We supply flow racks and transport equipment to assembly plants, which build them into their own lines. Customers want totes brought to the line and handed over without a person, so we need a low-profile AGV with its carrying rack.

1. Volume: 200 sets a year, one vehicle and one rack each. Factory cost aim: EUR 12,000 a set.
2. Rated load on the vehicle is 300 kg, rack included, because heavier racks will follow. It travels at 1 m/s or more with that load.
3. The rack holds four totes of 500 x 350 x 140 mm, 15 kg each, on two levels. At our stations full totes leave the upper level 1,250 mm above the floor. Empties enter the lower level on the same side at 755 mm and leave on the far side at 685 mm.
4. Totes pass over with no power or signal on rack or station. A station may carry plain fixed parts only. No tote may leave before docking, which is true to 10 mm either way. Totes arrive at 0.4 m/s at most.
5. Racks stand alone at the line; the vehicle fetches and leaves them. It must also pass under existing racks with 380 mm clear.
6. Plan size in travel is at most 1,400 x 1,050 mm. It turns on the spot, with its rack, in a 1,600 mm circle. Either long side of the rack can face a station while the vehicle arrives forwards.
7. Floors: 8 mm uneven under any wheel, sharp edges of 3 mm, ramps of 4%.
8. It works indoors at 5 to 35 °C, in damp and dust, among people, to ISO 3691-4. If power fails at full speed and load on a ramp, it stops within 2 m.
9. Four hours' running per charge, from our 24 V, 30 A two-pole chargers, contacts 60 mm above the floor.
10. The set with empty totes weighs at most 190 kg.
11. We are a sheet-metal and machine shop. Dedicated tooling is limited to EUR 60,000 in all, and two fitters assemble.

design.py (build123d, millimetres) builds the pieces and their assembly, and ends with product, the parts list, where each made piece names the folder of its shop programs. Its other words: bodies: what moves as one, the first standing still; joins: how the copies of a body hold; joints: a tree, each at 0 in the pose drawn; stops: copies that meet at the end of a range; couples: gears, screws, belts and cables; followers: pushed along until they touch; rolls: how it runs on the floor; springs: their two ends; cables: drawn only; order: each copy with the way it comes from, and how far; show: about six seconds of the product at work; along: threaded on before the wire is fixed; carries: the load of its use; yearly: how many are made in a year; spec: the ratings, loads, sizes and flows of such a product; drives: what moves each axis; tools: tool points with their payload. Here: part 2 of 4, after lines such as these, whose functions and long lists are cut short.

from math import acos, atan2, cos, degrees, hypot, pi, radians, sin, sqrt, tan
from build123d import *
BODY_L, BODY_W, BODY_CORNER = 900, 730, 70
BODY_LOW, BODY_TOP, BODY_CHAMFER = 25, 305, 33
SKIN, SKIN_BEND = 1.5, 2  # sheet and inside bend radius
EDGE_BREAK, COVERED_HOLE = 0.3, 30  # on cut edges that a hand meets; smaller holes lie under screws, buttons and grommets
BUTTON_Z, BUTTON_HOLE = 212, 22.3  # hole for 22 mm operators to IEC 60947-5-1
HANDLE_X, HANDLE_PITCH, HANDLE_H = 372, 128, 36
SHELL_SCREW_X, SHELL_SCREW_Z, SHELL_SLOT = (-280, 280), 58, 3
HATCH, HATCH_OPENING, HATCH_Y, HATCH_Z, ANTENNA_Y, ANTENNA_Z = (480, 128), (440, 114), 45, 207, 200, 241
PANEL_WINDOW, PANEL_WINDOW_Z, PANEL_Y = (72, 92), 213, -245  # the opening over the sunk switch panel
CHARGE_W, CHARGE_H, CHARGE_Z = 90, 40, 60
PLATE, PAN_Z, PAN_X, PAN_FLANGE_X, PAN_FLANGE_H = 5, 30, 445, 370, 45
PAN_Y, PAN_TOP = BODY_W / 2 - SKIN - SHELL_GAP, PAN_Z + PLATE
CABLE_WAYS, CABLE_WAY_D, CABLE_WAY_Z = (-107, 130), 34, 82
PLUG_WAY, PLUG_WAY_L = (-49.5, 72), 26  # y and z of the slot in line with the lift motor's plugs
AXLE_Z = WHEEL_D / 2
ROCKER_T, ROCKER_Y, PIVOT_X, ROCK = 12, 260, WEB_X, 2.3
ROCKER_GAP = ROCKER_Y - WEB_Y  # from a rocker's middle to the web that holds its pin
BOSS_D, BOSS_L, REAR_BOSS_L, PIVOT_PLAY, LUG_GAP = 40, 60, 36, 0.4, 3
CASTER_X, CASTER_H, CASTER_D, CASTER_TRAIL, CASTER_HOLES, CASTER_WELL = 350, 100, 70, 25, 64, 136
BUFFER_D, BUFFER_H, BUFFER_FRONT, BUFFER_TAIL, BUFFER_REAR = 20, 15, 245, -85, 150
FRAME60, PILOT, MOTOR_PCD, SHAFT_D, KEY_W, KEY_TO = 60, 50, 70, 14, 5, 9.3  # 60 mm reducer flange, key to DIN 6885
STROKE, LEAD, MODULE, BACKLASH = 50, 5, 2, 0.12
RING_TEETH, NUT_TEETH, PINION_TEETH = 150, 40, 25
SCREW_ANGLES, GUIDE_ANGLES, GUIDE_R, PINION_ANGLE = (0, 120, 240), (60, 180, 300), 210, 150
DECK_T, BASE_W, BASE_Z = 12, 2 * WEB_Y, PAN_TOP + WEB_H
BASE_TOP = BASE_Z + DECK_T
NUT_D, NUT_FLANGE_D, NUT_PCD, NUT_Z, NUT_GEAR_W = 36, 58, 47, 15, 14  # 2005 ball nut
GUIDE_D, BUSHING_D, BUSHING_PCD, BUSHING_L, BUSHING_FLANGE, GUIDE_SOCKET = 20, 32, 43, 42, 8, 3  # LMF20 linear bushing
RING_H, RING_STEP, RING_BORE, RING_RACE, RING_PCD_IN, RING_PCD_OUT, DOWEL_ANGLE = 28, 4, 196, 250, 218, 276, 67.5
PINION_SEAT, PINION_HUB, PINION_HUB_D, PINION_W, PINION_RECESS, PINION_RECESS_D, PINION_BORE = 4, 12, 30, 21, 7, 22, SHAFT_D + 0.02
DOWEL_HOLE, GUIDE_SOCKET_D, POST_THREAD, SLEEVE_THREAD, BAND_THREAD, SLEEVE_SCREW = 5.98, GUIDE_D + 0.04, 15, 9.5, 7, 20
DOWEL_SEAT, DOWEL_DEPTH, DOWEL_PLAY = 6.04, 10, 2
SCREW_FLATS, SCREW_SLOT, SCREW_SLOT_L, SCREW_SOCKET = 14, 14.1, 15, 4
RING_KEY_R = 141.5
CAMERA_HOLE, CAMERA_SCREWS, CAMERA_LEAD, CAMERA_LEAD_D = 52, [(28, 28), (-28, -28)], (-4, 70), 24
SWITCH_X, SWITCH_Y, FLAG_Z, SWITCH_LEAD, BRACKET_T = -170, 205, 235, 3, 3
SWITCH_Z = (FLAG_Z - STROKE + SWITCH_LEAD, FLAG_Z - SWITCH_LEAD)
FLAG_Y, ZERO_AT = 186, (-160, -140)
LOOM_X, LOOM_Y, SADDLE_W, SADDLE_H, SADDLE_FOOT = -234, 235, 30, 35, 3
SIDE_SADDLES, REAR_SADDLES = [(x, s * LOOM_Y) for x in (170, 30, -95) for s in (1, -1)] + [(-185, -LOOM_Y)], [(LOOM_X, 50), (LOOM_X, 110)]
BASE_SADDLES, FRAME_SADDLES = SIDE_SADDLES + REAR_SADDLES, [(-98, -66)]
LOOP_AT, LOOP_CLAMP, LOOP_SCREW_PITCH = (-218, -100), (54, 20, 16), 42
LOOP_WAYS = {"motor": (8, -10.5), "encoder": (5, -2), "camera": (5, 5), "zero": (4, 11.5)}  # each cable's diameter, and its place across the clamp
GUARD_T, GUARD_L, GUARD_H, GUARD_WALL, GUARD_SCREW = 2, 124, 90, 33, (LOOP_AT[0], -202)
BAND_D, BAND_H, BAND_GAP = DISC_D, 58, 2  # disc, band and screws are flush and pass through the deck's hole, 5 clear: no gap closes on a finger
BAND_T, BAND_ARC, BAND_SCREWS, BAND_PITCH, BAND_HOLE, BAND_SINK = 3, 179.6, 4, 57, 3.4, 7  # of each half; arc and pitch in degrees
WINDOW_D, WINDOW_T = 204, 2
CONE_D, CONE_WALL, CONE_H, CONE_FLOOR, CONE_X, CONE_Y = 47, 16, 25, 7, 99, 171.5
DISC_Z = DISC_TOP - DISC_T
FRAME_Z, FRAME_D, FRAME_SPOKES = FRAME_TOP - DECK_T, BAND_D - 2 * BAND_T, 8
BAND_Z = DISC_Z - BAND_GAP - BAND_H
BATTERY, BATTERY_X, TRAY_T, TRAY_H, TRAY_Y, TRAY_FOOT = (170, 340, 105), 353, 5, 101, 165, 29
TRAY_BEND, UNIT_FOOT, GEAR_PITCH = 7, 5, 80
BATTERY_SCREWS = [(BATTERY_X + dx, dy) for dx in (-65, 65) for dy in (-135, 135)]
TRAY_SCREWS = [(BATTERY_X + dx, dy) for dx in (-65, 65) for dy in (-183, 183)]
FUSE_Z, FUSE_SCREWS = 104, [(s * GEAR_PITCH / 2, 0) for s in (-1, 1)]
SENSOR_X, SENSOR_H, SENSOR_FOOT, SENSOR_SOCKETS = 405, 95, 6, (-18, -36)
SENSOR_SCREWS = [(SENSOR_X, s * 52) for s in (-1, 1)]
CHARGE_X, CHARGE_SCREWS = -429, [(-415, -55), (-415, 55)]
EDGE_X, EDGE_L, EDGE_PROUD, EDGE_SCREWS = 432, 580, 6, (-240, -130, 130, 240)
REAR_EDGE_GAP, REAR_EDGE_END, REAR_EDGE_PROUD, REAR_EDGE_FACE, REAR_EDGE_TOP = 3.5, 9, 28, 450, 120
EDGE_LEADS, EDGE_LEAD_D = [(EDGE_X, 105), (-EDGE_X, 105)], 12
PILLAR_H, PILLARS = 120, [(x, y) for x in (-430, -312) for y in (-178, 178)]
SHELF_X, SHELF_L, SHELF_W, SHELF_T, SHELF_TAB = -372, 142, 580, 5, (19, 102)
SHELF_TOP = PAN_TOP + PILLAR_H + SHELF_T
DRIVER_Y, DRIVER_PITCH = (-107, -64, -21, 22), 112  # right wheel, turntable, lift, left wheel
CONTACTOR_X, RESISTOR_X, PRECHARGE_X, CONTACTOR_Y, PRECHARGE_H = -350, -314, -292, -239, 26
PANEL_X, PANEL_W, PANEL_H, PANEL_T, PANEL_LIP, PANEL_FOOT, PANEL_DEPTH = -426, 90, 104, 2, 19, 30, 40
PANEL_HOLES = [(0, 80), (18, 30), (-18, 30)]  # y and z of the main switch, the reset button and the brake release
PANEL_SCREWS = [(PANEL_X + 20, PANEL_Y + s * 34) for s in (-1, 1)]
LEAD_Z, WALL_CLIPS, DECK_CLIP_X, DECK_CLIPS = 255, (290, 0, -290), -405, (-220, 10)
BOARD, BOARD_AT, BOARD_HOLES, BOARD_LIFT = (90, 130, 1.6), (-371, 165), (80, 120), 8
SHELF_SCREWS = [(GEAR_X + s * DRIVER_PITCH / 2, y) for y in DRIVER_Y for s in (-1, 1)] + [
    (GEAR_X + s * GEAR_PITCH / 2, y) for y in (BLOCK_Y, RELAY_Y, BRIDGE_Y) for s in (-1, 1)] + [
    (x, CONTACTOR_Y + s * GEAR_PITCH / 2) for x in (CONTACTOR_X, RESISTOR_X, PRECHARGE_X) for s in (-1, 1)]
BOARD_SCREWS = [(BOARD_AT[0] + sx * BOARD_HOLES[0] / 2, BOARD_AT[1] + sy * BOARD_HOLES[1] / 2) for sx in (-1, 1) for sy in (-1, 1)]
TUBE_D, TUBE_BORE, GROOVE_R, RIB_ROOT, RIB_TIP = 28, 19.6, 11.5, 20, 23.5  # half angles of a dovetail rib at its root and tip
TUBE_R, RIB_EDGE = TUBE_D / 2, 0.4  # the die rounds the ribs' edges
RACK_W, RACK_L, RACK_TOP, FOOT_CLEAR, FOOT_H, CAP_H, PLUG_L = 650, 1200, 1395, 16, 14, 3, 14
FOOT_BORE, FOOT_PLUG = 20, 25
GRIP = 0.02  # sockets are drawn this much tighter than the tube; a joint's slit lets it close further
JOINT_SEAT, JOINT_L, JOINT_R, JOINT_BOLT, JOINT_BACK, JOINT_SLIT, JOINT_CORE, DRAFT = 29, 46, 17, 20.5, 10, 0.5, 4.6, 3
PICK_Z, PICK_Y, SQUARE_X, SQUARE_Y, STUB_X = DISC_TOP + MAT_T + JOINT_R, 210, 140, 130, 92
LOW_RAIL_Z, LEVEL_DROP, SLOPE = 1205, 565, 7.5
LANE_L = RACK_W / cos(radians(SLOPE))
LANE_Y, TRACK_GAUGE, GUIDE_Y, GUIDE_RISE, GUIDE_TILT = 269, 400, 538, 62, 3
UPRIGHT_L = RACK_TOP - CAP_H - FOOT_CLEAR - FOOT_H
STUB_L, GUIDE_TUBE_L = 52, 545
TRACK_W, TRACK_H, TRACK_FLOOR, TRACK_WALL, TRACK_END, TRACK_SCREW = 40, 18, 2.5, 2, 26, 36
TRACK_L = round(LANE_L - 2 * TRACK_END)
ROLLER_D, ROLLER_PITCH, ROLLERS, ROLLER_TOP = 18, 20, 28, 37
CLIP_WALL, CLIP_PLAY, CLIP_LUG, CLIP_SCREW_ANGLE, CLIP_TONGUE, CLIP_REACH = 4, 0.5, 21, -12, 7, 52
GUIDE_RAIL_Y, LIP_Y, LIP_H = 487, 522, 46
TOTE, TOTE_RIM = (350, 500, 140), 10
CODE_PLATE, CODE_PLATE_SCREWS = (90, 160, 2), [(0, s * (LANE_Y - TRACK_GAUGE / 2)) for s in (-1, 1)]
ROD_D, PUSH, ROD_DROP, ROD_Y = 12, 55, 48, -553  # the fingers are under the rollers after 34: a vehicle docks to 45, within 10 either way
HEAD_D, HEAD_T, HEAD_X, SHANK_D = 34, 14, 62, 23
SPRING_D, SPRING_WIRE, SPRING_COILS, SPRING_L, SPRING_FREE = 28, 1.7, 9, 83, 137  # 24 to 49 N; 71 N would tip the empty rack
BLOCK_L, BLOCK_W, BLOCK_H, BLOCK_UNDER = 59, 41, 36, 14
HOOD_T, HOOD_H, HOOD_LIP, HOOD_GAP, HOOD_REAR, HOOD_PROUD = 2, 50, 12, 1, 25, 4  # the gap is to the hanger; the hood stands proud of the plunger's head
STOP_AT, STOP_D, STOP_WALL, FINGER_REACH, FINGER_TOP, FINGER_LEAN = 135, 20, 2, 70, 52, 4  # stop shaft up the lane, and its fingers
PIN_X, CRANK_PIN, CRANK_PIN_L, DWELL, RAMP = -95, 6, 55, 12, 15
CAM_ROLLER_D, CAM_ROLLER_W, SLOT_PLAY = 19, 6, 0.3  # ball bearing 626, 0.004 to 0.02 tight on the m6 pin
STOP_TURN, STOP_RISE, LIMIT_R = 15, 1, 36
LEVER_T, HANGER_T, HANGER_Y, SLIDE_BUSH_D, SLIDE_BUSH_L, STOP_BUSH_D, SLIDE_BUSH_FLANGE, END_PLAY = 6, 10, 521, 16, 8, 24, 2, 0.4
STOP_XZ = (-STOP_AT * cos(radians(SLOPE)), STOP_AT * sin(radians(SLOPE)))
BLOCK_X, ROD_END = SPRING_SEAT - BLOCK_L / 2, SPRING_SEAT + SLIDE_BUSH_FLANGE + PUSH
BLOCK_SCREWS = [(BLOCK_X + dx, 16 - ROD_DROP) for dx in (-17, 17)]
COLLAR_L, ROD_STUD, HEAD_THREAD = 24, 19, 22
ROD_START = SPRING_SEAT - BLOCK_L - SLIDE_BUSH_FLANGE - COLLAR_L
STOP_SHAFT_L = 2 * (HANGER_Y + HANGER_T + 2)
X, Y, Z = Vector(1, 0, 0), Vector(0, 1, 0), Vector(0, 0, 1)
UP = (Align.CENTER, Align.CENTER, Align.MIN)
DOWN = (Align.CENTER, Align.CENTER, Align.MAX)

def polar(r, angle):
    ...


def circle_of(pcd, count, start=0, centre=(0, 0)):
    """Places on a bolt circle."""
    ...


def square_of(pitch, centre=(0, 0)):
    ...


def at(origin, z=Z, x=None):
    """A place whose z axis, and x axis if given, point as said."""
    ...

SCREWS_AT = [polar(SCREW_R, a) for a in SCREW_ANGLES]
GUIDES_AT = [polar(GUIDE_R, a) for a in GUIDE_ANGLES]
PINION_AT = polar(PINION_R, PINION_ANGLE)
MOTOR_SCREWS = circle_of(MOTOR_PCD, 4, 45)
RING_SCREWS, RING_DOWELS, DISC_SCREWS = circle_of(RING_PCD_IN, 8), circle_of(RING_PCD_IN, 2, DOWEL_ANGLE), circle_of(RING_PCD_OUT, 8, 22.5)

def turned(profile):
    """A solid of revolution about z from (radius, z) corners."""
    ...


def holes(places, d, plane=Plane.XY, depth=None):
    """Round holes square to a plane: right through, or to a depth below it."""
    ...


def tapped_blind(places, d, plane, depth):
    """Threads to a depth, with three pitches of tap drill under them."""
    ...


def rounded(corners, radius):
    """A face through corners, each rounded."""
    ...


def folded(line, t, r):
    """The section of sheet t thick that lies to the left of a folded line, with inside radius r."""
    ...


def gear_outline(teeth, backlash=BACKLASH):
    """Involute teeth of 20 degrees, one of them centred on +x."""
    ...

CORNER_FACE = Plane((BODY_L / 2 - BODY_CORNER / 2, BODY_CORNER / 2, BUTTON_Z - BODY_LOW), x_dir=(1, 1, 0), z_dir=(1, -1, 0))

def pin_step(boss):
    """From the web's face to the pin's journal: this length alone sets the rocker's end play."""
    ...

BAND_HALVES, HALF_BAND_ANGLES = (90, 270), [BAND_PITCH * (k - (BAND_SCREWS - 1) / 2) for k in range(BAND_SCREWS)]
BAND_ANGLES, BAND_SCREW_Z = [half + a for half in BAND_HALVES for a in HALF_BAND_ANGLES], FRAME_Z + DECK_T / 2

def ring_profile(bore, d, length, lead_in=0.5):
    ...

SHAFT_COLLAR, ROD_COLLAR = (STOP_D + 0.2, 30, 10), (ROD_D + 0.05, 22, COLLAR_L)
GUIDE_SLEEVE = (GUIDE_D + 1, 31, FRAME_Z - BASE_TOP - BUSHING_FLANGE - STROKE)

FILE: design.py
CONE = [(4.5, 0), (CONE_D / 2 - 0.5, 0), (CONE_D / 2, 0.5), (CONE_D / 2, CONE_WALL), (CONE_D / 2 - CONE_H + CONE_WALL, CONE_H), (7.5, CONE_H), (7.5, CONE_FLOOR), (4.5, CONE_FLOOR)]


def make_locating_cone():
    """Rises into a corner of the pick-up frame; the four draw the rack in from 9 aside, and then keep it from sliding and turning"""
    return turned(CONE)


def make_camera_window():
    """A black filter under the disc's opening that passes infrared. It keeps dirt off the camera, which reads the rack's label through it"""
    with BuildPart() as window:
        Cylinder(WINDOW_D / 2, WINDOW_T, align=UP)
    return window.part


def make_band():
    """One of two rolled halves that close the gap between deck and disc, and carry no load. Each is laid on the frame's rim from the side and drawn onto it by its screws;
    a gap of 2 at each seam takes up coats and cutting."""
    with BuildPart() as band:
        with BuildSketch(Plane.XZ.rotated((0, 0, -BAND_ARC / 2))) as section:
            with Locations((FRAME_D / 2, 0)):
                Rectangle(BAND_T, BAND_H, align=Align.MIN)
            chamfer(section.vertices().group_by(Axis.X)[-1], EDGE_BREAK)
        revolve(axis=Axis.Z, revolution_arc=BAND_ARC)
        with Locations(*[at((*polar(BAND_D / 2, a), BAND_SCREW_Z - BAND_Z), (*polar(1, a), 0)) for a in HALF_BAND_ANGLES]):
            CounterSinkHole(BAND_HOLE / 2, BAND_SINK / 2, 2 * BAND_T, counter_sink_angle=90)
    return band.part


# ================================================================ carriers of the electrics
def make_battery_tray():
    """A bridge; the obstacle sensor hangs under it, and the main fuse on its right leg."""
    foot, inner, top = TRAY_Y + TRAY_FOOT, TRAY_Y - TRAY_T, TRAY_H - TRAY_T
    section = folded([(-foot, 0), (-inner, 0), (-inner, top), (inner, top), (inner, 0), (foot, 0)], TRAY_T, TRAY_BEND)
    with BuildPart() as tray:
        extrude(Plane.YZ * section, BATTERY[0] / 2, both=True)
        with BuildSketch(Plane.XY.offset(top)):
            with Locations((-25, 0)):
                RectangleRounded(70, 200, 15)
        extrude(amount=TRAY_T, mode=Mode.SUBTRACT)
        holes([(x - BATTERY_X, y) for x, y in TRAY_SCREWS + BATTERY_SCREWS], 5.5)
        holes([(x - BATTERY_X, y) for x, y in SENSOR_SCREWS], 5)
        holes([(x, FUSE_Z - PAN_TOP) for x, _ in FUSE_SCREWS], 4, Plane.XZ.offset(TRAY_Y), TRAY_T)
    return tray.part


def make_electrical_plate():
    """A tab at its right end carries the precharge relay."""
    a, b, (out, along) = SHELF_L / 2, SHELF_W / 2, SHELF_TAB
    outline = rounded([(-a, -b), (a + out, -b), (a + out, along - b), (a, along - b), (a, b), (-a, b)], 8)
    with BuildPart() as plate:
        extrude(outline, SHELF_T, dir=Z)
        for d, places in ((5.5, PILLARS), (4, SHELF_SCREWS + PANEL_SCREWS), (3, BOARD_SCREWS), (EDGE_LEAD_D, EDGE_LEADS[1:])):
            holes([(x - SHELF_X, y) for x, y in places], d)
    return plate.part


def make_switch_panel():
    """Stands on the electrical plate, sunk behind the rear wall: nothing strikes its switches, and the shell lifts off past them. x = 0 is its face."""
    w, relief = PANEL_W / 2, 2 * PANEL_T + 1
    upright = folded([(-PANEL_LIP, PANEL_H - PANEL_T), (0, PANEL_H - PANEL_T), (0, 0), (PANEL_FOOT, 0)], PANEL_T, PANEL_T)
    sides = folded([(-PANEL_LIP, w - PANEL_T), (0, w - PANEL_T), (0, PANEL_T - w), (-PANEL_LIP, PANEL_T - w)], PANEL_T, PANEL_T)
    with BuildPart() as panel:
        extrude(Plane.XZ * upright, w - relief, both=True)
        extrude(Plane.XY.offset(relief) * sides, PANEL_H - 2 * relief, dir=Z)
        holes(PANEL_HOLES, BUTTON_HOLE, Plane.YZ)
        holes([(x - PANEL_X, y - PANEL_Y) for x, y in PANEL_SCREWS], 4.5)
    return panel.part


def make_control_board():
    with BuildPart() as board:
        Box(*BOARD, align=UP)
        holes([(x - BOARD_AT[0], y - BOARD_AT[1]) for x, y in BOARD_SCREWS], 3.2)
    return board.part


# ================================================================ rack
def tube_outline():
    """Lean tube: four dovetail ribs for the joints' claws, their edges rounded for the hand."""
    edges = []
    for a in (0, 90, 180, 270):
        rib = [polar(TUBE_R, a + k * RIB_TIP) for k in (-1, 0, 1)]
        groove = [polar(GROOVE_R, a + b) for b in (RIB_ROOT, 45, 90 - RIB_ROOT)]
        edges += [Edge.make_three_point_arc(*rib), Edge.make_line(rib[2], groove[0]), Edge.make_three_point_arc(*groove),
                  Edge.make_line(groove[2], polar(TUBE_R, a + 90 - RIB_TIP))]
    ribbed = Face(Wire(edges))
    return ribbed.fillet_2d(RIB_EDGE, [v for v in ribbed.vertices() if hypot(v.X, v.Y) > GROOVE_R + 1])


def tube(length):
    with BuildPart() as part:
        extrude(tube_outline(), length, dir=Z)
        holes([(0, 0)], TUBE_BORE, Plane.XY.offset(length), length)
    return part.part


def make_upright():
    """Its lower end is reamed for the foot"""
    blank = tube(UPRIGHT_L)
    with BuildPart() as upright:
        add(blank)
        holes([(0, 0)], FOOT_BORE, Plane.YX, FOOT_PLUG + 2)
    return upright.part


def make_cross_tube():
    return tube(RACK_W - 2 * JOINT_SEAT)


def make_long_tube():
    return tube(RACK_L - 2 * JOINT_SEAT)


def make_frame_tie():
    return tube(2 * (PICK_Y - JOINT_SEAT))


def make_frame_bar():
    return tube(2 * (SQUARE_X - JOINT_SEAT))


def make_stub_tube():
    return tube(STUB_L)


def make_guide_tube():
    return tube(GUIDE_TUBE_L)


def drafted(x0, x1, width, height):
    """A block on the joint's parting face, narrowing upward."""
    with BuildPart() as block:
        with BuildSketch(Plane.XY.offset(JOINT_SLIT)):
            with Locations(((x0 + x1) / 2, 0)):
                Rectangle(x1 - x0, width)
        extrude(amount=height - JOINT_SLIT, taper=DRAFT)
    return block.part


def joint_outside():
    """The outside of a joint half: a neck for the screw, and a half socket."""
    neck, room = drafted(11.2, JOINT_SEAT, TUBE_D, JOINT_BACK), drafted(JOINT_SEAT - 2.6, JOINT_L, 40, JOINT_R + 1)
    neck = fillet([e for e in neck.edges().group_by(Axis.Z)[-1] if abs(e.center().Y) > 1], 2)
    with BuildPart() as outside:
        Cylinder(JOINT_R, 2 * JOINT_L + 2, rotation=(0, 90, 0))
        add(room, mode=Mode.INTERSECT)
        add(neck)
        shoulder = outside.faces().filter_by(lambda f: f.normal_at().X < -0.9).sort_by(Axis.X)[-1]
        fillet(shoulder.edges().filter_by(lambda e: 1 < e.center().Z < JOINT_BACK + 0.1), 0.6)
    return outside.part


def joint_casting():
    """Half of a T joint: its claw hooks a rib of the tube along y, its socket grips the end of the tube along x."""
    outside, socket = joint_outside(), drafted(JOINT_SEAT - 0.1, JOINT_L + 5, 40, JOINT_R) & Cylinder(TUBE_R - GRIP, 120, rotation=(0, 90, 0))
    with BuildPart() as half:
        add(outside)
        add(socket.moved(Pos(-0.7, 0, 0)), mode=Mode.SUBTRACT)
        extrude(Plane.XZ * tube_outline(), TUBE_D, both=True, mode=Mode.SUBTRACT)
        with BuildSketch(Plane.XY.offset(JOINT_SLIT)):
            with Locations((JOINT_BOLT + 0.5, 8.6), (JOINT_BOLT + 0.5, -8.6)):
                RectangleRounded(9, 5, 1.5)
        extrude(amount=6, taper=DRAFT, mode=Mode.SUBTRACT)
        fillet(half.edges(Select.LAST).group_by(Axis.Z)[-1], 0.8)
    return half.part


def joint_half(hole):
    casting = joint_casting()
    with BuildPart() as half:
        add(casting)
        holes([(JOINT_BOLT, 0)], hole)
    return half.part


def make_joint_cap():
    return joint_half(6.6)


def make_joint_base():
    """The same casting as the cap, tapped M6."""
    return joint_half(6)


PLUG_R, FOOT_R = TUBE_BORE / 2 + 0.25, FOOT_BORE / 2 + 0.05
TUBE_CAP = [(0, CAP_H), (TUBE_R - 1.2, CAP_H), (TUBE_R - 0.03, CAP_H - 1), (TUBE_R, 0), (PLUG_R, 0), (PLUG_R, -3), (PLUG_R - 0.2, 1 - PLUG_L), (PLUG_R - 0.8, -PLUG_L),
            (PLUG_R - 1.7, -PLUG_L), (PLUG_R - 2, 0), (PLUG_R - 2.6, 1), (0, 1)]
FOOT_RINGS = [(FOOT_R - depth, FOOT_H + z + dz) for z in (5, 11, 17) for depth, dz in ((0, 0), (0.6, 0), (0.6, 3), (0, 3))]
FOOT = [(0, 0), (14, 0), (16, 2), (16, FOOT_H - 2), (14, FOOT_H), (FOOT_R, FOOT_H), *FOOT_RINGS, (FOOT_R, FOOT_H + FOOT_PLUG - 2), (FOOT_R - 1, FOOT_H + FOOT_PLUG), (0, FOOT_H + FOOT_PLUG)]


def make_tube_cap():
    return turned(TUBE_CAP)


def make_foot():
    return turned(FOOT)


def track_outline(guide=False):
    """A channel whose lips keep the roller strip in; a guide rail has a wall for the tote on an arm at its +y side."""
    w, inner, lip = TRACK_W / 2, TRACK_W / 2 - TRACK_WALL, LIP_Y - GUIDE_RAIL_Y
    half = [(w, 0), (w, TRACK_H), (w - 4.5, TRACK_H), (w - 4.5, TRACK_H - 1.7), (inner, TRACK_H - 1.7), (inner, TRACK_FLOOR)]
    wall = [(w, 0), (w, TRACK_H - TRACK_WALL), (lip + TRACK_WALL, TRACK_H - TRACK_WALL), (lip + TRACK_WALL, LIP_H), (lip, LIP_H), (lip, TRACK_H), *half[2:]]
    return rounded((wall if guide else half) + [(-x, y) for x, y in half[::-1]], 0.4)


TRACK_HOLES = [(s * (LANE_L / 2 - TRACK_SCREW), 0) for s in (-1, 1)]


def drilled_rail(section):
    with BuildPart() as part:
        extrude(Plane.YZ * section, TRACK_L / 2, both=True)
        chamfer(part.faces().filter_by(Axis.X).edges(), EDGE_BREAK)
        holes(TRACK_HOLES, 5.5)
    return part.part


def make_track_rail():
    """The thread in its middle takes the code plate"""
    blank = drilled_rail(track_outline())
    with BuildPart() as rail:
        add(blank)
        holes([(0, 0)], 4)
    return rail.part


def make_code_plate():
    """Carries the rack's label on the turntable's axis, under the two inner tracks of the lower level and 390 above the lowered camera"""
    with BuildPart() as plate:
        with BuildSketch():
            RectangleRounded(*CODE_PLATE[:2], 6)
        extrude(amount=CODE_PLATE[2])
        holes(CODE_PLATE_SCREWS, 4.5)
    return plate.part


def make_guide_rail():
    """The outer track of a lower lane, which has no guide tube on that side: its wall stands 23 above the rollers."""
    return drilled_rail(track_outline(guide=True))


CLIP_SCREW = at((0, 0, 0), Vector(1, 0, 0).rotate(Axis.Y, -CLIP_SCREW_ANGLE), Y)


def clip_outline():
    """A hook over a tube, with a tongue under the track's end. Its set screw bears on a rib below the tube's axis, and draws the hook down and back onto two others."""
    r, outer, gap, foot = TUBE_R, TUBE_R + CLIP_WALL, TUBE_R + CLIP_PLAY, -10
    lug = lambda z: ((CLIP_LUG - z * sin(radians(CLIP_SCREW_ANGLE))) / cos(radians(CLIP_SCREW_ANGLE)), z)
    with BuildSketch() as sketch:
        Polygon((-outer, -5), (-r, -5), (-r, r), (gap, r), (gap, foot), lug(foot), lug(r - CLIP_TONGUE), (CLIP_REACH, r - CLIP_TONGUE), (CLIP_REACH, r), (TRACK_END - 2, r),
                (TRACK_END - 6, outer), (-outer, outer), align=None)
        for corner, radius in (((-outer, outer), outer - 2), ((-r, r), r - 2), ((gap, r), r - 2), (lug(r - CLIP_TONGUE), 2)):
            fillet(sketch.vertices().sort_by_distance(corner)[0], radius)
    return sketch.sketch


def make_track_clip():
    section = clip_outline()
    with BuildPart() as clip:
        extrude(Plane.XZ * section, TRACK_W / 2, both=True)
        holes([(TRACK_SCREW, 0)], 5)
        holes([(0, 0)], 5, Plane(CLIP_SCREW).offset(CLIP_LUG), CLIP_LUG)
    return clip.part


# ================================================================ release gear
HANGER_EAR, EAR_H, HANGER_SLIT, HANGER_SCREW = 27, 13, 6, 21
PIN_WAY, PIN_WAY_L, PIN_WAY_W = (PIN_X - PUSH / 2, -ROD_DROP), PUSH + 3, CAM_ROLLER_D + SLOT_PLAY
LIMIT_XZ = (STOP_XZ[0] + LIMIT_R, STOP_XZ[1])
PLUNGER_ARM = [(-30, -25), (-72, -25), (-80, 17 - ROD_DROP), *[(PIN_X - PUSH - 18, dz - ROD_DROP) for dz in (17, -17)], (-60, -17 - ROD_DROP), (-4, -39), (-4, -19)]
PLAIN_ARM = [(-10, -19)]


def hanger_plate(under):
    """A slit clamp on the low rail, with an arm to the stop shaft; under are the corners below that arm."""
    sx, sy = STOP_XZ
    boss = [(sx + dx, sy + dy) for dx, dy in ((9, 19), (-9, 19), (-19, 9), (-19, -9), (-9, -19), (9, -19), (24, -8))]
    outline = rounded([(HANGER_EAR, -EAR_H), (HANGER_EAR, EAR_H), (15, EAR_H), (8, 19), (-16, 19), *boss, (-30, -8), *under, (8, -19), (15, -EAR_H)], 3)
    with BuildPart() as plate:
        extrude(outline, HANGER_T, dir=Z)
        holes([(0, 0)], TUBE_D + 0.04)
        Box(HANGER_EAR + 1, HANGER_SLIT, 3 * HANGER_T, align=(Align.MIN, Align.CENTER, Align.CENTER), mode=Mode.SUBTRACT)
        holes([STOP_XZ], STOP_BUSH_D)
    return plate.part


def clamp_screw_holes():
    ear = Plane((HANGER_SCREW, EAR_H, HANGER_T / 2), z_dir=Y)
    holes([(0, 0)], 5.5, ear, EAR_H)
    holes([(0, 0)], 5, ear, 2 * EAR_H)


def make_hanger():
    """Carries the stop shaft and the plunger's guide, and its slot backs the plunger's second roller"""
    blank = hanger_plate(PLUNGER_ARM)
    with BuildPart() as hanger:
        add(blank)
        with BuildSketch():
            with Locations(PIN_WAY):
                SlotCenterToCenter(PIN_WAY_L, PIN_WAY_W)
        extrude(amount=HANGER_T, mode=Mode.SUBTRACT)
        holes([LIMIT_XZ], DOWEL_HOLE)
        holes(BLOCK_SCREWS, 5)
        clamp_screw_holes()
    return hanger.part


def make_shaft_hanger():
    """Carries the stop shaft's other end"""
    blank = hanger_plate(PLAIN_ARM)
    with BuildPart() as hanger:
        add(blank)
        clamp_screw_holes()
    return hanger.part


LEVER_HUB, LEVER_BORE = 15, STOP_D + 0.2


def lever(corners):
    """A plate that is welded on the stop shaft: its hub, and the corners of its arm."""
    h = LEVER_HUB
    outline = rounded([(-7, h), (-h, 7), (-h, -7), (-7, -h), *corners], 2)
    with BuildPart() as part:
        extrude(outline, LEVER_T, dir=Z)
        holes([(0, 0)], LEVER_BORE)
    return part.part


def finger_face(height):
    return (FINGER_REACH + (height - ROLLER_TOP) * tan(radians(FINGER_LEAN)), height)


def make_stop_finger():
    """Stands 15 above the rollers in front of the tote, and drops 5 below them. Its face leans back, so that the tote cannot hold it up by friction"""
    tip = FINGER_REACH + 12
    return lever([(10, -LEVER_HUB), (tip, 18), (tip, FINGER_TOP), finger_face(FINGER_TOP), finger_face(30), (14, LEVER_HUB)])


def make_crank():
    """Its level sole stands on the plunger's roller, and locks the stop for the first 12 of the push. Then the roller runs under the ramp, and lets the crank sink by the weight of fingers
    and totes. Two full totes push the roller on with 30 N at most, without friction, where the spring gives 39: let go anywhere, the plunger comes back and lifts the fingers.
    A dowel in the curved slot ends the swing both ways"""
    h, (x, y) = LEVER_HUB, (PIN_X - STOP_XZ[0], CAM_ROLLER_D / 2 - ROD_DROP - STOP_XZ[1])
    blank = lever([(14, -h), (14, y + (x - DWELL - 14) * tan(radians(RAMP))), (x - DWELL, y), (x + 9, y), (x + 9, 10), (x + 2, 19), (7, h)])
    ease = degrees(SLOT_PLAY / 2 / LIMIT_R)
    with BuildPart() as crank:
        add(blank)
        with BuildSketch():
            SlotArc(Edge.make_circle(LIMIT_R, start_angle=ease - STOP_RISE, end_angle=STOP_TURN - ease), CRANK_PIN + SLOT_PLAY)
        extrude(amount=LEVER_T, mode=Mode.SUBTRACT)
    return crank.part


def make_stop_shaft():
    with BuildPart() as shaft:
        Cylinder(STOP_D / 2, STOP_SHAFT_L)
        holes([(0, 0)], STOP_D - 2 * STOP_WALL)
    return shaft.part


def make_shaft_collar():
    """Welded on with the crank and the fingers; it is the shoulder that keeps the crank on its roller"""
    return turned(ring_profile(*SHAFT_COLLAR))


def bush_profile(bore, d, length):
    """A flanged acetal bush, 0.1 larger than its seat of d."""
    r, top = bore / 2, SLIDE_BUSH_FLANGE
    return [(r + 0.45, top), (d / 2 + 3, top), (d / 2 + 3, 0), (d / 2 + 0.05, 0), (d / 2 + 0.05, 0.6 - length), (d / 2 - 0.5, -length), (r + 0.45, -length), (r, 0.45 - length), (r, top - 0.45)]


SLIDE_BUSH, STOP_BUSH = bush_profile(ROD_D + 0.2, SLIDE_BUSH_D, SLIDE_BUSH_L), bush_profile(STOP_D + 0.4, STOP_BUSH_D, HANGER_T)
ROD = [(0, ROD_START), (5.5, ROD_START), (6, ROD_START + 0.5), (6, ROD_END - 0.5), (5.5, ROD_END), (3.1, ROD_END), (3.1, ROD_END + 2.5), (4, ROD_END + 2.5), (4, ROD_END + ROD_STUD - 1),
       (3, ROD_END + ROD_STUD), (0, ROD_END + ROD_STUD)]
HEAD = [(0, ROD_END), (SHANK_D / 2 - 1.5, ROD_END), (SHANK_D / 2, ROD_END + 3), (SHANK_D / 2, HEAD_X), (HEAD_D / 2 - 1, HEAD_X), (HEAD_D / 2, HEAD_X + 1), (HEAD_D / 2, HEAD_X + 7),
        (HEAD_D / 2 - 3, HEAD_X + 11), (10, HEAD_X + HEAD_T), (0, HEAD_X + HEAD_T)]
BLOCK_BORE_Y = -ROD_Y - HANGER_Y - HANGER_T


def make_stop_bush():
    return turned(STOP_BUSH)


def make_slide_bush():
    return turned(SLIDE_BUSH)


def make_plunger_guide():
    """x runs along the plunger; y = 0 lies on the hanger."""
    with BuildPart() as block:
        with Locations((0, 0, -BLOCK_UNDER)):
            Box(BLOCK_L, BLOCK_W, BLOCK_H, align=(Align.CENTER, Align.MAX, Align.MIN))
        holes([(-BLOCK_BORE_Y, 0)], SLIDE_BUSH_D, Plane.YZ)
        holes([(x - BLOCK_X, z + ROD_DROP) for x, z in BLOCK_SCREWS], 5.5, Plane.XZ)
    return block.part


def make_plunger_hood():
    """Keeps all but a station's pin off the plunger's head. It shares the guide's origin; its lips are cut back round the guide, and rest on its front"""
    out, top, lip = BLOCK_W + HOOD_T, HOOD_H / 2 + HOOD_T, HOOD_H / 2 - HOOD_LIP
    section = folded([(-HOOD_GAP, lip), (-HOOD_GAP, top), (-out, top), (-out, -top), (-HOOD_GAP, -top), (-HOOD_GAP, -lip)], HOOD_T, HOOD_T)
    mouth = HEAD_X + HEAD_T + HOOD_PROUD - BLOCK_X
    with BuildPart() as hood:
        extrude(Plane.YZ.offset(-HOOD_REAR) * section, mouth + HOOD_REAR, dir=X)
        chamfer(hood.faces().sort_by(Axis.X)[-1].edges(), EDGE_BREAK)
        with Locations((BLOCK_L / 2, 0, 0)):
            Box(BLOCK_L, 12, 3 * HOOD_H, align=(Align.MAX, Align.CENTER, Align.CENTER), mode=Mode.SUBTRACT)
        holes([(x - BLOCK_X, z + ROD_DROP) for x, z in BLOCK_SCREWS], 5.5, Plane.XZ)
    return hood.part


def make_plunger_rod():
    blank = turned(ROD)
    with BuildPart() as rod:
        add(blank)
        holes([(0, PIN_X)], DOWEL_HOLE, Plane.YZ)
    return rod.part


def make_rod_collar():
    """Pinned to the rod; it ends the outward stroke on the guide."""
    blank = turned(ring_profile(*ROD_COLLAR))
    with BuildPart() as part:
        add(blank)
        holes([(0, PIN_X - ROD_START)], DOWEL_HOLE, Plane.YZ)
    return part.part


def make_plunger_head():
    """Its shank guides the spring and ends the inward stroke."""
    blank = turned(HEAD)
    with BuildPart() as head:
        add(blank)
        tapped_blind([(0, 0)], 8, Plane((0, 0, ROD_END), z_dir=-Z), HEAD_THREAD)
    return head.part


def make_plunger_spring():
    with BuildPart() as spring:
        Cylinder(SPRING_D / 2, SPRING_L, align=UP)
        holes([(0, 0)], SPRING_D - 2 * SPRING_WIRE)
    return spring.part


# ================================================================ standard parts
CAP_HEADS = {3: 5.5, 4: 7, 5: 8.5, 6: 10, 8: 13}
HEX_KEYS = {3: 2.5, 4: 3, 5: 4, 6: 5, 8: 6}


def socketed(profile, top, key, depth):
    blank = turned(profile)
    with BuildPart() as screw:
        add(blank)
        with BuildSketch(Plane.XY.offset(top)):
            RegularPolygon(key / 2, 6, major_radius=False)
        extrude(amount=-depth, mode=Mode.SUBTRACT)
    return screw.part


def cap_screw(d, length):
    r = CAP_HEADS[d] / 2
    return socketed([(0, -length), (d / 2, -length), (d / 2, 0), (r, 0), (r, d), (0, d)], d, HEX_KEYS[d], 0.55 * d)


def button_screw(d, length):
    r, h = 0.95 * d if d < 6 else 0.875 * d, 0.55 * d
    return socketed([(0, -length), (d / 2, -length), (d / 2, 0), (r, 0), (0.9 * r, 0.4 * h), (0.4 * r, h), (0, h)], h, 0.6 * d, 0.3 * d)


def countersunk_screw(d, length):
    return socketed([(0, -length), (d / 2, -length), (d / 2, -0.62 * d), (1.12 * d, 0), (0, 0)], 0, 0.625 * d, 0.35 * d)


def set_screw(d, length):
    return socketed([(0, -length), (0.38 * d, -length), (d / 2, 0.12 * d - length), (d / 2, 0), (0, 0)], 0, d / 2, 0.45 * d)


def nut(d, flats, height):
    with BuildPart() as part:
        with BuildSketch():
            RegularPolygon(flats / 2, 6, major_radius=False)
            Circle(d / 2, mode=Mode.SUBTRACT)
        extrude(amount=height)
    return part.part


def lock_nut():
    body, crown = nut(12, 18, 10.8), turned([(6, 10.8), (8.45, 10.8), (7.2, 14.4), (6, 14.4)])
    return body + crown


def clinch_nut():
    return turned([(2, -0.9), (2.7, -0.9), (2.7, 0), (3.95, 0), (3.95, 2), (2, 2)])


def ring(bore, d, height):
    """A washer, a dowel or one ring of a bearing."""
    return turned([(bore / 2, 0), (d / 2, 0), (d / 2, height), (bore / 2, height)])


def circlip(bore, d, t, lug):
    """lug: how far the two eyes stand from the groove's floor, outward (+) on a shaft and inward (-) in a bore."""
    blank, floor = ring(bore, d, t), bore / 2 if lug > 0 else d / 2
    eyes = [polar(floor + lug * 0.55, s * degrees((d / 16 + 0.45 * abs(lug)) / (floor + lug * 0.55))) for s in (1, -1)]
    with BuildPart() as clip:
        add(blank)
        Box(d, d / 8, 3 * t, align=(Align.MIN, Align.CENTER, Align.CENTER), mode=Mode.SUBTRACT)
        with Locations(*eyes):
            Cylinder(0.45 * abs(lug), t, align=UP)
        holes(eyes, 2)
    return clip.part


def pillar(d, flats, height, stud):
    """A hexagon spacer with a stud below and a thread above."""
    with BuildPart() as part:
        with BuildSketch():
            RegularPolygon(flats / 2, 6, major_radius=False)
        extrude(amount=height)
        Cylinder(d / 2, stud, align=DOWN)
        holes([(0, 0)], d, Plane.XY.offset(height), 2 * d)
    return part.part

def blocks(*boxes):
    """Boxes given as (x0, x1, y0, y1, z0, z1)."""
    for x0, x1, y0, y1, z0, z1 in boxes:
        with Locations((x0, y0, z0)):
            Box(x1 - x0, y1 - y0, z1 - z0, align=Align.MIN)


def reducer_flange(length):
    with BuildSketch() as outline:
        RectangleRounded(FRAME60, FRAME60, 4)
    with BuildPart() as part:
        extrude(outline.sketch, -10)
        Cylinder(PILOT / 2 - 0.01, 3, align=UP)
        Cylinder(FRAME60 / 2 - 1, length, align=DOWN)
        holes([(0, 0)], 17.1, Plane.XY.offset(3), 23)
        holes(MOTOR_SCREWS, 5, Plane.XY, 10)
    return part.part


DRIVE_SHAFT_L, DRIVE_REDUCER_L, DRIVE_MOTOR_L, ANGLE_DROP, ANGLE_REACH, ANGLE_MOTOR_L = 40, 85, 123, 53, 48, 114
PLUG_POWER, PLUG_ENCODER, PLUG_OUT = 38, 12, 44  # a servo's sockets, from its rear end and from its axis


def make_drive_reducer():
    front = reducer_flange(DRIVE_REDUCER_L - 22)
    with BuildPart() as reducer:
        add(front)
        with BuildSketch(Plane.XY.offset(-DRIVE_REDUCER_L)):
            RectangleRounded(FRAME60, FRAME60, 6)
        extrude(amount=22)
    return reducer.part


def make_angle_reducer():
    front = reducer_flange(ANGLE_DROP - 30)
    with BuildPart() as reducer:
        add(front)
        with BuildSketch(Plane.YZ.offset(-30)):
            with Locations((0, -ANGLE_DROP)):
                RectangleRounded(FRAME60, FRAME60, 4)
        extrude(amount=30 + ANGLE_REACH)
    return reducer.part


def servo(length):
    """A 60 mm servo with brake and encoder behind z = 0; its two sockets face +x."""
    with BuildPart() as motor:
        with BuildSketch() as frame:
            Rectangle(FRAME60, FRAME60)
            chamfer(frame.vertices(), 8)
        extrude(amount=22 - length)
        Cylinder(28, length, align=DOWN)
        for back, r in ((PLUG_POWER, 9), (PLUG_ENCODER, 7)):
            with Locations(Plane.YZ), Locations((0, back - length)):
                Cylinder(r, PLUG_OUT, align=UP)
    return motor.part


def output_shaft(length, shoulder):
    with BuildPart() as shaft:
        with Locations((0, 0, -20)):
            Cylinder(8.5, 20 + shoulder, align=UP)
        Cylinder(SHAFT_D / 2, length, align=UP)
        blocks((4, 9, -KEY_W / 2, KEY_W / 2, length - 23, length - 2))
        holes([(0, 0)], 6, Plane.XY.offset(length), 16)
    return shaft.part


def make_slewing_inner():
    blank = ring(RING_BORE, RING_RACE, RING_H - RING_STEP)
    with BuildPart() as part:
        add(blank)
        holes(RING_SCREWS, 9)
        holes(RING_SCREWS, 14, Plane.XY.offset(RING_H - RING_STEP), 10)
        holes(RING_DOWELS, DOWEL_SEAT, Plane.XY.offset(DOWEL_DEPTH + 0.3), DOWEL_DEPTH + 0.3)
    return part.part


def make_slewing_gear():
    blank = ring(0, MODULE * RING_TEETH - 8, RING_H)
    with BuildPart() as part:
        extrude(Plane.XY.offset(RING_STEP) * gear_outline(RING_TEETH), 20, dir=Z)
        add(blank.split(Plane.XY.offset(RING_STEP + 1)))
        holes([(0, 0)], RING_RACE + 0.1)
        holes(DISC_SCREWS, 8, Plane.XY.offset(RING_H), 19)
        holes([(RING_KEY_R, 0)], 6)  # turned over the reducer's inner screw, it lets a key through
    return part.part


def make_ball_nut():
    """Flange to DIN 69051: six holes, 44 across its flats."""
    blank = turned([(10.03, -41), (NUT_D / 2, -41), (NUT_D / 2, 0), (NUT_FLANGE_D / 2, 0), (NUT_FLANGE_D / 2, 10), (10.03, 10)])
    with BuildPart() as part:
        add(blank)
        Box(NUT_FLANGE_D + 2, 44, 100, rotation=(0, 0, 45), mode=Mode.INTERSECT)
        holes(circle_of(NUT_PCD, 4) + circle_of(NUT_PCD, 2, 45), 6.6)
    return part.part


BALL_SCREW_L = FRAME_Z - (BASE_Z + NUT_Z - 48)


def make_ball_screw():
    """Two flats under its stud stand in a slot of the lift frame. The three nuts are turned until the shoulders are level, and then meshed with the ring."""
    blank = turned([(0, -BALL_SCREW_L), (9, -BALL_SCREW_L), (10, 1 - BALL_SCREW_L), (10, SCREW_SOCKET), (6, SCREW_SOCKET), (6, 30), (0, 30)])
    with BuildPart() as screw:
        add(blank)
        with Locations(*[(0, s * (SCREW_FLATS / 2 + 5), 0) for s in (1, -1)]):
            Box(30, 10, 2 * SCREW_SOCKET, mode=Mode.SUBTRACT)
    return screw.part


def make_linear_bushing():
    low = BUSHING_FLANGE - BUSHING_L
    blank = turned([(10.01, low), (BUSHING_D / 2 - 0.01, low), (BUSHING_D / 2 - 0.01, 0), (27, 0), (27, BUSHING_FLANGE), (10.01, BUSHING_FLANGE)])
    with BuildPart() as part:
        add(blank)
        holes(circle_of(BUSHING_PCD, 4, 45), 5.5)
        holes(circle_of(BUSHING_PCD, 4, 45), 9, Plane.XY.offset(BUSHING_FLANGE), 5.1)
    return part.part


def make_caster_plate():
    with BuildPart() as plate:
        with BuildSketch():
            RectangleRounded(84, 84, 8)
        extrude(amount=-4)
        Cylinder(30, 13, align=DOWN)
        Cylinder(8, 20, align=DOWN)
        holes(square_of(CASTER_HOLES), 9)
    return plate.part


def make_caster_fork():
    axle = CASTER_D / 2 - CASTER_H
    cheek = rounded([(20, -20), (-28, -20), (-CASTER_TRAIL - 12, axle - 9), (-CASTER_TRAIL + 9, axle - 9)], 3)
    with BuildPart() as fork:
        with Locations((0, 0, -13.05)):
            Cylinder(31, 11, align=DOWN)
        for y in (-21, 17):
            extrude(Plane.XZ.offset(y) * cheek, 4, dir=-Y)
        with Locations((-CASTER_TRAIL, 0, axle)):
            Cylinder(5, 48, rotation=(90, 0, 0))
        holes([(0, 0)], 16.1, Plane.XY, 20.1)
    return fork.part


def make_caster_wheel():
    r, w = CASTER_D / 2, 16
    return turned([(5.03, -16.9), (10, -16.9), (12, -10), (r - 9, -10), (r - 8, -w), (r - 2, -w), (r, 2 - w), (r, w - 2), (r - 2, w), (r - 8, w), (r - 9, 10), (12, 10), (10, 16.9), (5.03, 16.9)])


def make_buffer():
    return turned([(0, -PLATE), (3, -PLATE), (3, 0), (BUFFER_D / 2, 0), (BUFFER_D / 2, BUFFER_H), (0, BUFFER_H)])


def make_camera():
    """A code reader with a ring light; it looks along +z."""
    with BuildPart() as camera:
        with BuildSketch():
            RectangleRounded(70, 70, 6)
        extrude(amount=-4)
        blocks((-22, 22, -22, 22, -36, 0))
        Cylinder(24, 14, align=UP)
        Cylinder(9, 18, align=UP)
        with Locations(*[(x, y, 14) for x, y in circle_of(35, 8)]):
            Cylinder(2.5, 1.5, align=UP)
        with Locations(Plane.YZ), Locations((0, -28)):
            Cylinder(6, 34, align=UP)
        holes(CAMERA_SCREWS, 4.5)
    return camera.part


def make_proximity_switch():
    return turned([(0, -50), (4.5, -50), (4.5, -42), (6, -42), (6, 0), (0, 0)])


def footed(boxes, pitch, width, hole=4.5):
    """A unit on a foot 3 thick, with two fixing holes along x."""
    with BuildPart() as unit:
        blocks((-pitch / 2 - 6, pitch / 2 + 6, -width / 2, width / 2, 0, 3), *boxes)
        holes([(-pitch / 2, 0), (pitch / 2, 0)], hole)
    return unit.part


CAN_SOCKETS, SAFETY_SOCKETS, MONITOR_H = (0, 18), (-18, 36), 62


def make_servo_driver():
    """Motor, encoder and encoder output sockets face +x; on top are the supply, two CAN sockets and, either side of these, two for logic supply and safety signals."""
    fins = [(-50, 43, 11, 17, z, z + 2) for z in range(10, 70, 8)]
    return footed([(-50, 43, -17, 11, 0, 70), *fins, (43, 51, -9, 9, 16, 32), (43, 51, -7, 7, 44, 56), (43, 51, -6, 6, MONITOR_H - 4, MONITOR_H + 4), (-47, -29, -9, 9, 70, 78),
                   *[(x - 6, x + 6, -6, 6, 70, 76) for x in CAN_SOCKETS + SAFETY_SOCKETS]], DRIVER_PITCH, 34)


def make_fuse():
    return footed([(-32, 32, -14, 14, 0, 22), (-12, 12, -10, 10, 22, 30), (-29, -17, -6, 6, 22, 32), (17, 29, -6, 6, 22, 32)], GEAR_PITCH, 28)


def make_contactor():
    return footed([(-30, 30, -21, 21, 0, 40), (-24, -12, -6, 6, 40, 50), (12, 24, -6, 6, 40, 50), (30, 35, 8, 18, 22, 32)], GEAR_PITCH, 42)


def make_precharge_resistor():
    return footed([(-25, 25, -8, 8, 0, 16)], GEAR_PITCH, 16)


def make_precharge_relay():
    return footed([(-25, 25, -8, 8, 0, PRECHARGE_H)], GEAR_PITCH, 16)


def make_distribution_block():
    """Its six blade fuses face the hatch."""
    return footed([(-28, 33, -18, 18, 0, 52), (-28, 33, -1, 1, 52, 58), *[(-33, -28, -16, 3, z, z + 5) for z in range(10, 50, 7)]], GEAR_PITCH, 36)


def make_safety_relay():
    return footed([(-33, 33, -22, 22, 0, 52), (-14, 14, -22, 22, 52, 66)], GEAR_PITCH, 44)


def make_wifi_bridge():
    return footed([(-33, 33, -22, 22, 0, 26), (-26, -16, -5, 5, 26, 32), (12, 26, -7, 7, 26, 32)], GEAR_PITCH, 44)


BATTERY_POSTS, POST_L, POST_H = (23, -42, -20, 2), 28, 70  # plus, minus, and the charge port's plus and minus


def make_battery():
    l, w, h = BATTERY
    with BuildPart() as battery:
        with BuildSketch():
            RectangleRounded(l, w, 8)
        extrude(amount=h)
        blocks(*[(x - 8, x + 8, -w / 2 - POST_L, 0, POST_H - 8, POST_H + 8) for x in BATTERY_POSTS])
        holes([(x - BATTERY_X, y) for x, y in BATTERY_SCREWS], 5, Plane.XY.offset(10), 10)
    return battery.part


def make_obstacle_sensor():
    """A laser scanner that hangs head down from z = 0. Its beam runs 67 lower, through the front slot, and is as wide as the rack 450 ahead."""
    with BuildPart() as sensor:
        blocks((-12, 12, -60, 60, -SENSOR_FOOT, 0), (-40, 40, -40, 40, -50, 0), *[(-50, -40, 9, 21, z - 6, z + 6) for z in SENSOR_SOCKETS])
        with Locations((0, 0, -50)):
            Cone(30, 37, SENSOR_H - 50, align=DOWN)
        holes([(x - SENSOR_X, y) for x, y in SENSOR_SCREWS], 5.5)
    return sensor.part


def make_charging_contacts():
    with BuildPart() as block:
        blocks((-8, 23, -63, 63, 0, UNIT_FOOT), (-14, 14, -44, 44, 0, 46), (-16, -14, -40, -6, 10, 40), (-16, -14, 6, 40, 10, 40))
        holes([(x - CHARGE_X, y) for x, y in CHARGE_SCREWS], 5.5)
    return block.part


def make_safety_edge():
    """A switching strip under the pan's end and the front wall; it feels what lies lower than the scanner looks."""
    nose = BODY_L / 2 - EDGE_X + EDGE_PROUD
    with BuildPart() as edge:
        extrude(Plane.XZ * rounded([(-10, 0), (-10, -6), (7, -6), (7, -14), (nose, -14), (nose, -6), (13, -6), (13, 0)], 1), EDGE_L / 2, both=True)
        holes([(0, y) for y in EDGE_SCREWS], 5.5)
    return edge.part


def make_rear_safety_edge():
    """A bumper on the same foot. It stands higher than the middle of a lying 200 test piece, switches in the first 4 and gives 16 more; its ends are bevelled into the shell's corners.
    The charger's tongue passes through its window, and the shell lifts out from behind it"""
    foot, wall = make_safety_edge(), BODY_L / 2 - EDGE_X
    half = [(wall + REAR_EDGE_PROUD, REAR_EDGE_FACE / 2), (wall + REAR_EDGE_END, EDGE_L / 2), (wall + REAR_EDGE_GAP, EDGE_L / 2)]
    outline = rounded(half + [(x, -y) for x, y in half[::-1]], 2)
    with BuildPart() as edge:
        add(foot)
        extrude(Plane.XY.offset(-14) * outline, REAR_EDGE_TOP - PAN_Z + 14, dir=Z)
        with BuildSketch(Plane.YZ.offset(wall)):
            with Locations((0, CHARGE_Z - PAN_Z)):
                RectangleRounded(CHARGE_W + 10, CHARGE_H + 10, 5)
        extrude(amount=REAR_EDGE_PROUD, mode=Mode.SUBTRACT)
    return edge.part


def make_cable_saddle():
    """A loop in which a loom is tied fast; the cables run along x."""
    w = SADDLE_W / 2
    with BuildPart() as saddle:
        blocks((-6, 6, -w, w, 0, SADDLE_H))
        with Locations((0, 0, SADDLE_FOOT)):
            Box(12, SADDLE_W - 4, SADDLE_H - SADDLE_FOOT - 2, align=UP, mode=Mode.SUBTRACT)
            Box(12, 11, SADDLE_H, align=UP, mode=Mode.SUBTRACT)
        holes([(0, 0)], 5.5)
    return saddle.part


def make_loop_clamp():
    """A split block whose rubber insert grips each cable's sheath as its two screws are drawn down; the cables run along y."""
    with BuildPart() as clamp:
        Box(*LOOP_CLAMP, align=UP)
        for d, x in LOOP_WAYS.values():
            holes([(x, LOOP_CLAMP[2] / 2)], d, Plane.XZ)
        holes([(s * LOOP_SCREW_PITCH / 2, 0) for s in (-1, 1)], 5.5)
    return clamp.part


def make_lead_clip():
    """The lead runs along x, 5 off the face that the clip sticks on."""
    with BuildPart() as clip:
        blocks((-10, 10, -10, 10, 0, 2.4), (-5, 5, -5, -3, 0, 9.5), (-5, 5, -5, 4, 7.6, 9.5))
    return clip.part


def grommet(hole, length):
    """A rubber sleeve that lines a cable's hole; its collar stands on z = 0."""
    r = hole / 2
    return turned([(r - 2, 2), (r + 2, 2), (r + 2, 0), (r, 0), (r, -length), (r - 2, -length)])


def make_slot_grommet():
    with BuildPart() as sleeve:
        for grow, depth in ((4, 2), (0, -PLATE)):
            with BuildSketch():
                SlotCenterToCenter(PLUG_WAY_L, CABLE_WAY_D + grow)
                SlotCenterToCenter(PLUG_WAY_L, CABLE_WAY_D - 4, mode=Mode.SUBTRACT)
            extrude(amount=depth)
    return sleeve.part


def make_shaft_plug():
    """Its three soft ribs are 0.8 larger than the tube's bore."""
    r = STOP_D / 2 - STOP_WALL
    ribs = [corner for z in (-3, -6, -9) for corner in ((r - 0.6, z), (r + 0.4, z), (r - 0.6, z - 2))]
    return turned([(0, 2), (STOP_D / 2 - 1, 2), (STOP_D / 2, 1), (STOP_D / 2, 0), (r - 0.6, 0), *ribs, (r - 2.4, -11), (r - 2.4, 0), (0, 0)])


def operator(head, depth=PANEL_DEPTH):
    """A 22 mm panel unit: its barrel passes through the wall and ends in its terminals."""
    return turned([(0, -depth), (10.5, -depth), (10.5, -12), (11, -12), (11, 0), *head])


def make_stop_button_body():
    return operator([(20, 0), (20, 3), (14, 5), (14, 9), (0, 9)])


def make_stop_button_head():
    return turned([(0, 9), (8, 9), (8, 12), (14, 12), (15, 14), (14, 18), (8, 21), (0, 22)])


def make_reset_button():
    return operator([(14.5, 0), (14.5, 6), (11, 6), (11, 8), (0, 8)])


def make_brake_release():
    return operator([(14.5, 0), (14.5, 6), (11, 6), (11, 8), (4, 8), (4, 16), (0, 16)])


def make_main_switch():
    """Its body lies behind the panel; neck and key stand out."""
    with BuildPart() as switch:
        blocks((-14, 14, -22, 22, -PANEL_DEPTH, -PANEL_T), (-9, 9, -3, 3, 8, 18))
        with Locations((0, 0, -PANEL_T)):
            Cylinder(11, PANEL_T + 8, align=UP)
    return switch.part


def make_antenna():
    return operator([(22, 0), (22, 2), (19, 4), (0, 4)], 13)


def make_handle():
    half, bend = HANDLE_PITCH / 2, 14
    with BuildPart() as handle:
        with BuildLine(Plane.YZ) as bow:
            FilletPolyline((-half, 0), (-half, HANDLE_H - 5), (half, HANDLE_H - 5), (half, 0), radius=bend)
        with BuildSketch():
            with Locations((0, -half)):
                Circle(5)
        sweep(path=bow.line)
        holes([(-half, 0), (half, 0)], 5, Plane.YX, 12)
    return handle.part


def make_roller_strip():
    w, axis = TRACK_W / 2 - TRACK_WALL - 0.2, ROLLER_TOP - TUBE_R - ROLLER_D / 2
    with BuildPart() as strip:
        blocks((-TRACK_L / 2, TRACK_L / 2, 0.3 - w, w - 0.3, TRACK_FLOOR, TRACK_FLOOR + 1.5))
        blocks(*[(-TRACK_L / 2, TRACK_L / 2, y, y + 2.6, TRACK_FLOOR + 0.4, TRACK_H - 2) for y in (-w, w - 2.6)])
        with Locations(Plane.XZ), Locations((0, axis)), GridLocations(ROLLER_PITCH, 0, ROLLERS, 1):
            Cylinder(ROLLER_D / 2, 2 * (w - 2.6))
        holes(TRACK_HOLES, 5.5)
        holes([(0, 0)], 5.5, Plane.XY.offset(TRACK_FLOOR + 1.5), 1.5)
    return strip.part


def make_tote():
    """A conductive stacking box with a rim and ribs."""
    l, w, h = TOTE
    a, b = l / 2 - TOTE_RIM, w / 2 - TOTE_RIM
    with BuildPart() as tote:
        with BuildSketch():
            RectangleRounded(2 * a, 2 * b, 8)
        extrude(amount=h)
        with BuildSketch(Plane.XY.offset(h)):
            RectangleRounded(l, w, 12)
        extrude(amount=-14)
        blocks(*[(x - 1.5, x + 1.5, -w / 2 + 2, w / 2 - 2, 8, h - 14) for x in (-150, -120, 120, 150)])
        blocks(*[(-l / 2 + 2, l / 2 - 2, y - 1.5, y + 1.5, 8, h - 14) for y in (-225, -195, -70, 70, 195, 225)])
        with BuildSketch(Plane.XY.offset(3)):
            RectangleRounded(2 * a - 5, 2 * b - 5, 6)
        extrude(amount=h, mode=Mode.SUBTRACT)
    return tote.part


# ================================================================ where the copies stand
SIDES = (1, -1)  # left, right
AXLES = [at((0, s * (ROCKER_Y + ROCKER_T / 2), AXLE_Z), s * Y, -X) for s in SIDES]
DRIVES = [p * Pos(0, 0, -ROCKER_T) for p in AXLES]
PIVOTS = [at((PIVOT_X, s * ROCKER_Y, AXLE_Z), s * Y, X) for s in SIDES] + [at((-CASTER_X, 0, AXLE_Z), -X, Y)]
PIN_SEATS = [(p * Pos(0, 0, -ROCKER_GAP), boss) for p, boss in zip(PIVOTS, (BOSS_L, BOSS_L, REAR_BOSS_L))]
LUGS = [at((p * Pos(0, 0, pin_step(boss) + LUG_GAP)).position, out, Z.cross(out)) for (p, boss), out in zip(PIN_SEATS, (Y, -Y, -X))]
SEATS = [Pos(*c, BASE_Z) * Rot(0, 0, a) for c, a in zip(SCREWS_AT, SCREW_ANGLES)]
NUTS = [p * Rot(0, 0, 180 / NUT_TEETH) for p in SEATS]
DECKS = (BASE_Z, FRAME_Z)  # lift, turntable
ANGLE_DRIVES = [at((*PINION_AT, z), Z, -Y) for z in DECKS]
ANGLE_MOTORS = [p * at((ANGLE_REACH, 0, -ANGLE_DROP), -X, -Y) for p in ANGLE_DRIVES]
PINIONS = [Pos(*PINION_AT, z) * Rot(0, 0, PINION_ANGLE + 180) for z in DECKS]
GUIDE_SLEEVES = [Pos(*c, FRAME_Z - GUIDE_SLEEVE[2]) * Rot(0, 0, a) for c, a in zip(GUIDES_AT, GUIDE_ANGLES)]
PINION_FLOOR = PINION_SEAT + PINION_HUB + PINION_W - PINION_RECESS
CAMERAS = [at((0, 0, BASE_TOP), -Z, Y), at((0, 0, FRAME_Z), Z, -Y)]
SIDE_WALLS = [Rot(0, 0, a) * Pos(0, -BODY_W / 2, BODY_LOW) for a in (0, 180)]
SHELL_BOSSES = [at((x, s * (BODY_W / 2 - SKIN), SHELL_SCREW_Z), s * Y, X) for s in SIDES for x in SHELL_SCREW_X]
STOP_BUTTONS = [p * CORNER_FACE.location for p in SIDE_WALLS]
HATCH_AT = at((-BODY_L / 2, HATCH_Y, HATCH_Z), -X, -Y)
ANTENNA_AT = at((-BODY_L / 2 - SKIN, ANTENNA_Y, ANTENNA_Z), -X, Y)
PANEL = [at((PANEL_X, PANEL_Y + y, SHELF_TOP + z), -X, Z) for y, z in PANEL_HOLES]
FUSE_AT = at((BATTERY_X, -TRAY_Y, FUSE_Z), -Y, X)
LEAD_CLIPS = [at((x, SKIN - BODY_W / 2, LEAD_Z), Y, X) for x in WALL_CLIPS] + [at((DECK_CLIP_X, y, BODY_TOP - SKIN), -Z, Y) for y in DECK_CLIPS]
SWITCHES = [at((SWITCH_X, FLAG_Y + 2, z), -Y) for z in SWITCH_Z] + [Pos(*ZERO_AT, DISC_Z - 8)]
FLIP = Rot(180, 0, 0)
SADDLES = [at((*c, BASE_TOP), Z, X if c in SIDE_SADDLES else Y) for c in BASE_SADDLES] + [at((*c, FRAME_Z), -Z, X) for c in FRAME_SADDLES]
LOOP_CLAMPS = [Pos(*LOOP_AT, BASE_TOP + GUARD_T), Pos(*LOOP_AT, FRAME_Z) * FLIP]

# A level's origin is the middle of its low rail; the lower level is the upper one turned half round.
LEVELS = [Pos(RACK_W / 2, 0, LOW_RAIL_Z), Rot(0, 0, 180) * Pos(RACK_W / 2, 0, LOW_RAIL_Z - LEVEL_DROP)]
LANES = [p * Rot(0, SLOPE, 0) for p in LEVELS]
HIGH_RAILS = [p * Pos(-LANE_L, 0, 0) * Rot(0, GUIDE_TILT - SLOPE, 0) for p in LANES]
TRACKS = [p * Pos(-LANE_L / 2, y, TUBE_R) for p, outer in zip(LANES, (LANE_Y + TRACK_GAUGE / 2, GUIDE_RAIL_Y)) for y in (-outer, TRACK_GAUGE / 2 - LANE_Y, LANE_Y - TRACK_GAUGE / 2, outer)]
TRACK_CLIPS = [p * Rot(0, 0, a) * Pos(-LANE_L / 2, 0, -TUBE_R) for p in TRACKS for a in (0, 180)]
CODE_PLATE_AT = LANES[1] * Pos(-LANE_L / 2, 0, TUBE_R - CODE_PLATE[2])
STANCHIONS = [HIGH_RAILS[0] * Pos(0, y, 0) for y in (-GUIDE_Y, 0, GUIDE_Y)] + [HIGH_RAILS[1]]
HANGERS = [p * at((0, y, 0), -Y, X) for p in LEVELS for y in (-HANGER_Y, HANGER_Y + HANGER_T)]
STOP_SHAFTS = [p * at((-STOP_AT, 0, 0), -Y, X) for p in LANES]
FINGERS = [p * Pos(0, 0, s * LANE_Y - LEVER_T / 2) for p in STOP_SHAFTS for s in (1, -1)]
INBOARD = HANGER_Y - SLIDE_BUSH_FLANGE - END_PLAY
CRANKS = [p * Pos(0, 0, INBOARD - LEVER_T) * Rot(0, 0, SLOPE) for p in STOP_SHAFTS]
SHAFT_COLLARS = [p * Pos(0, 0, -INBOARD) for p in STOP_SHAFTS]
PLUNGERS = [p * at((0, ROD_Y, -ROD_DROP), X, Y) for p in LEVELS]
CAM_ROLLERS = [p * at((-ROD_Y - y, 0, PIN_X), X) for p in PLUNGERS for y in (HANGER_Y + CAM_ROLLER_W, INBOARD)]  # in the hanger's slot, under the crank
CORNERS = [(sx, sy) for sy in (-1, 1) for sx in (-1, 1)]
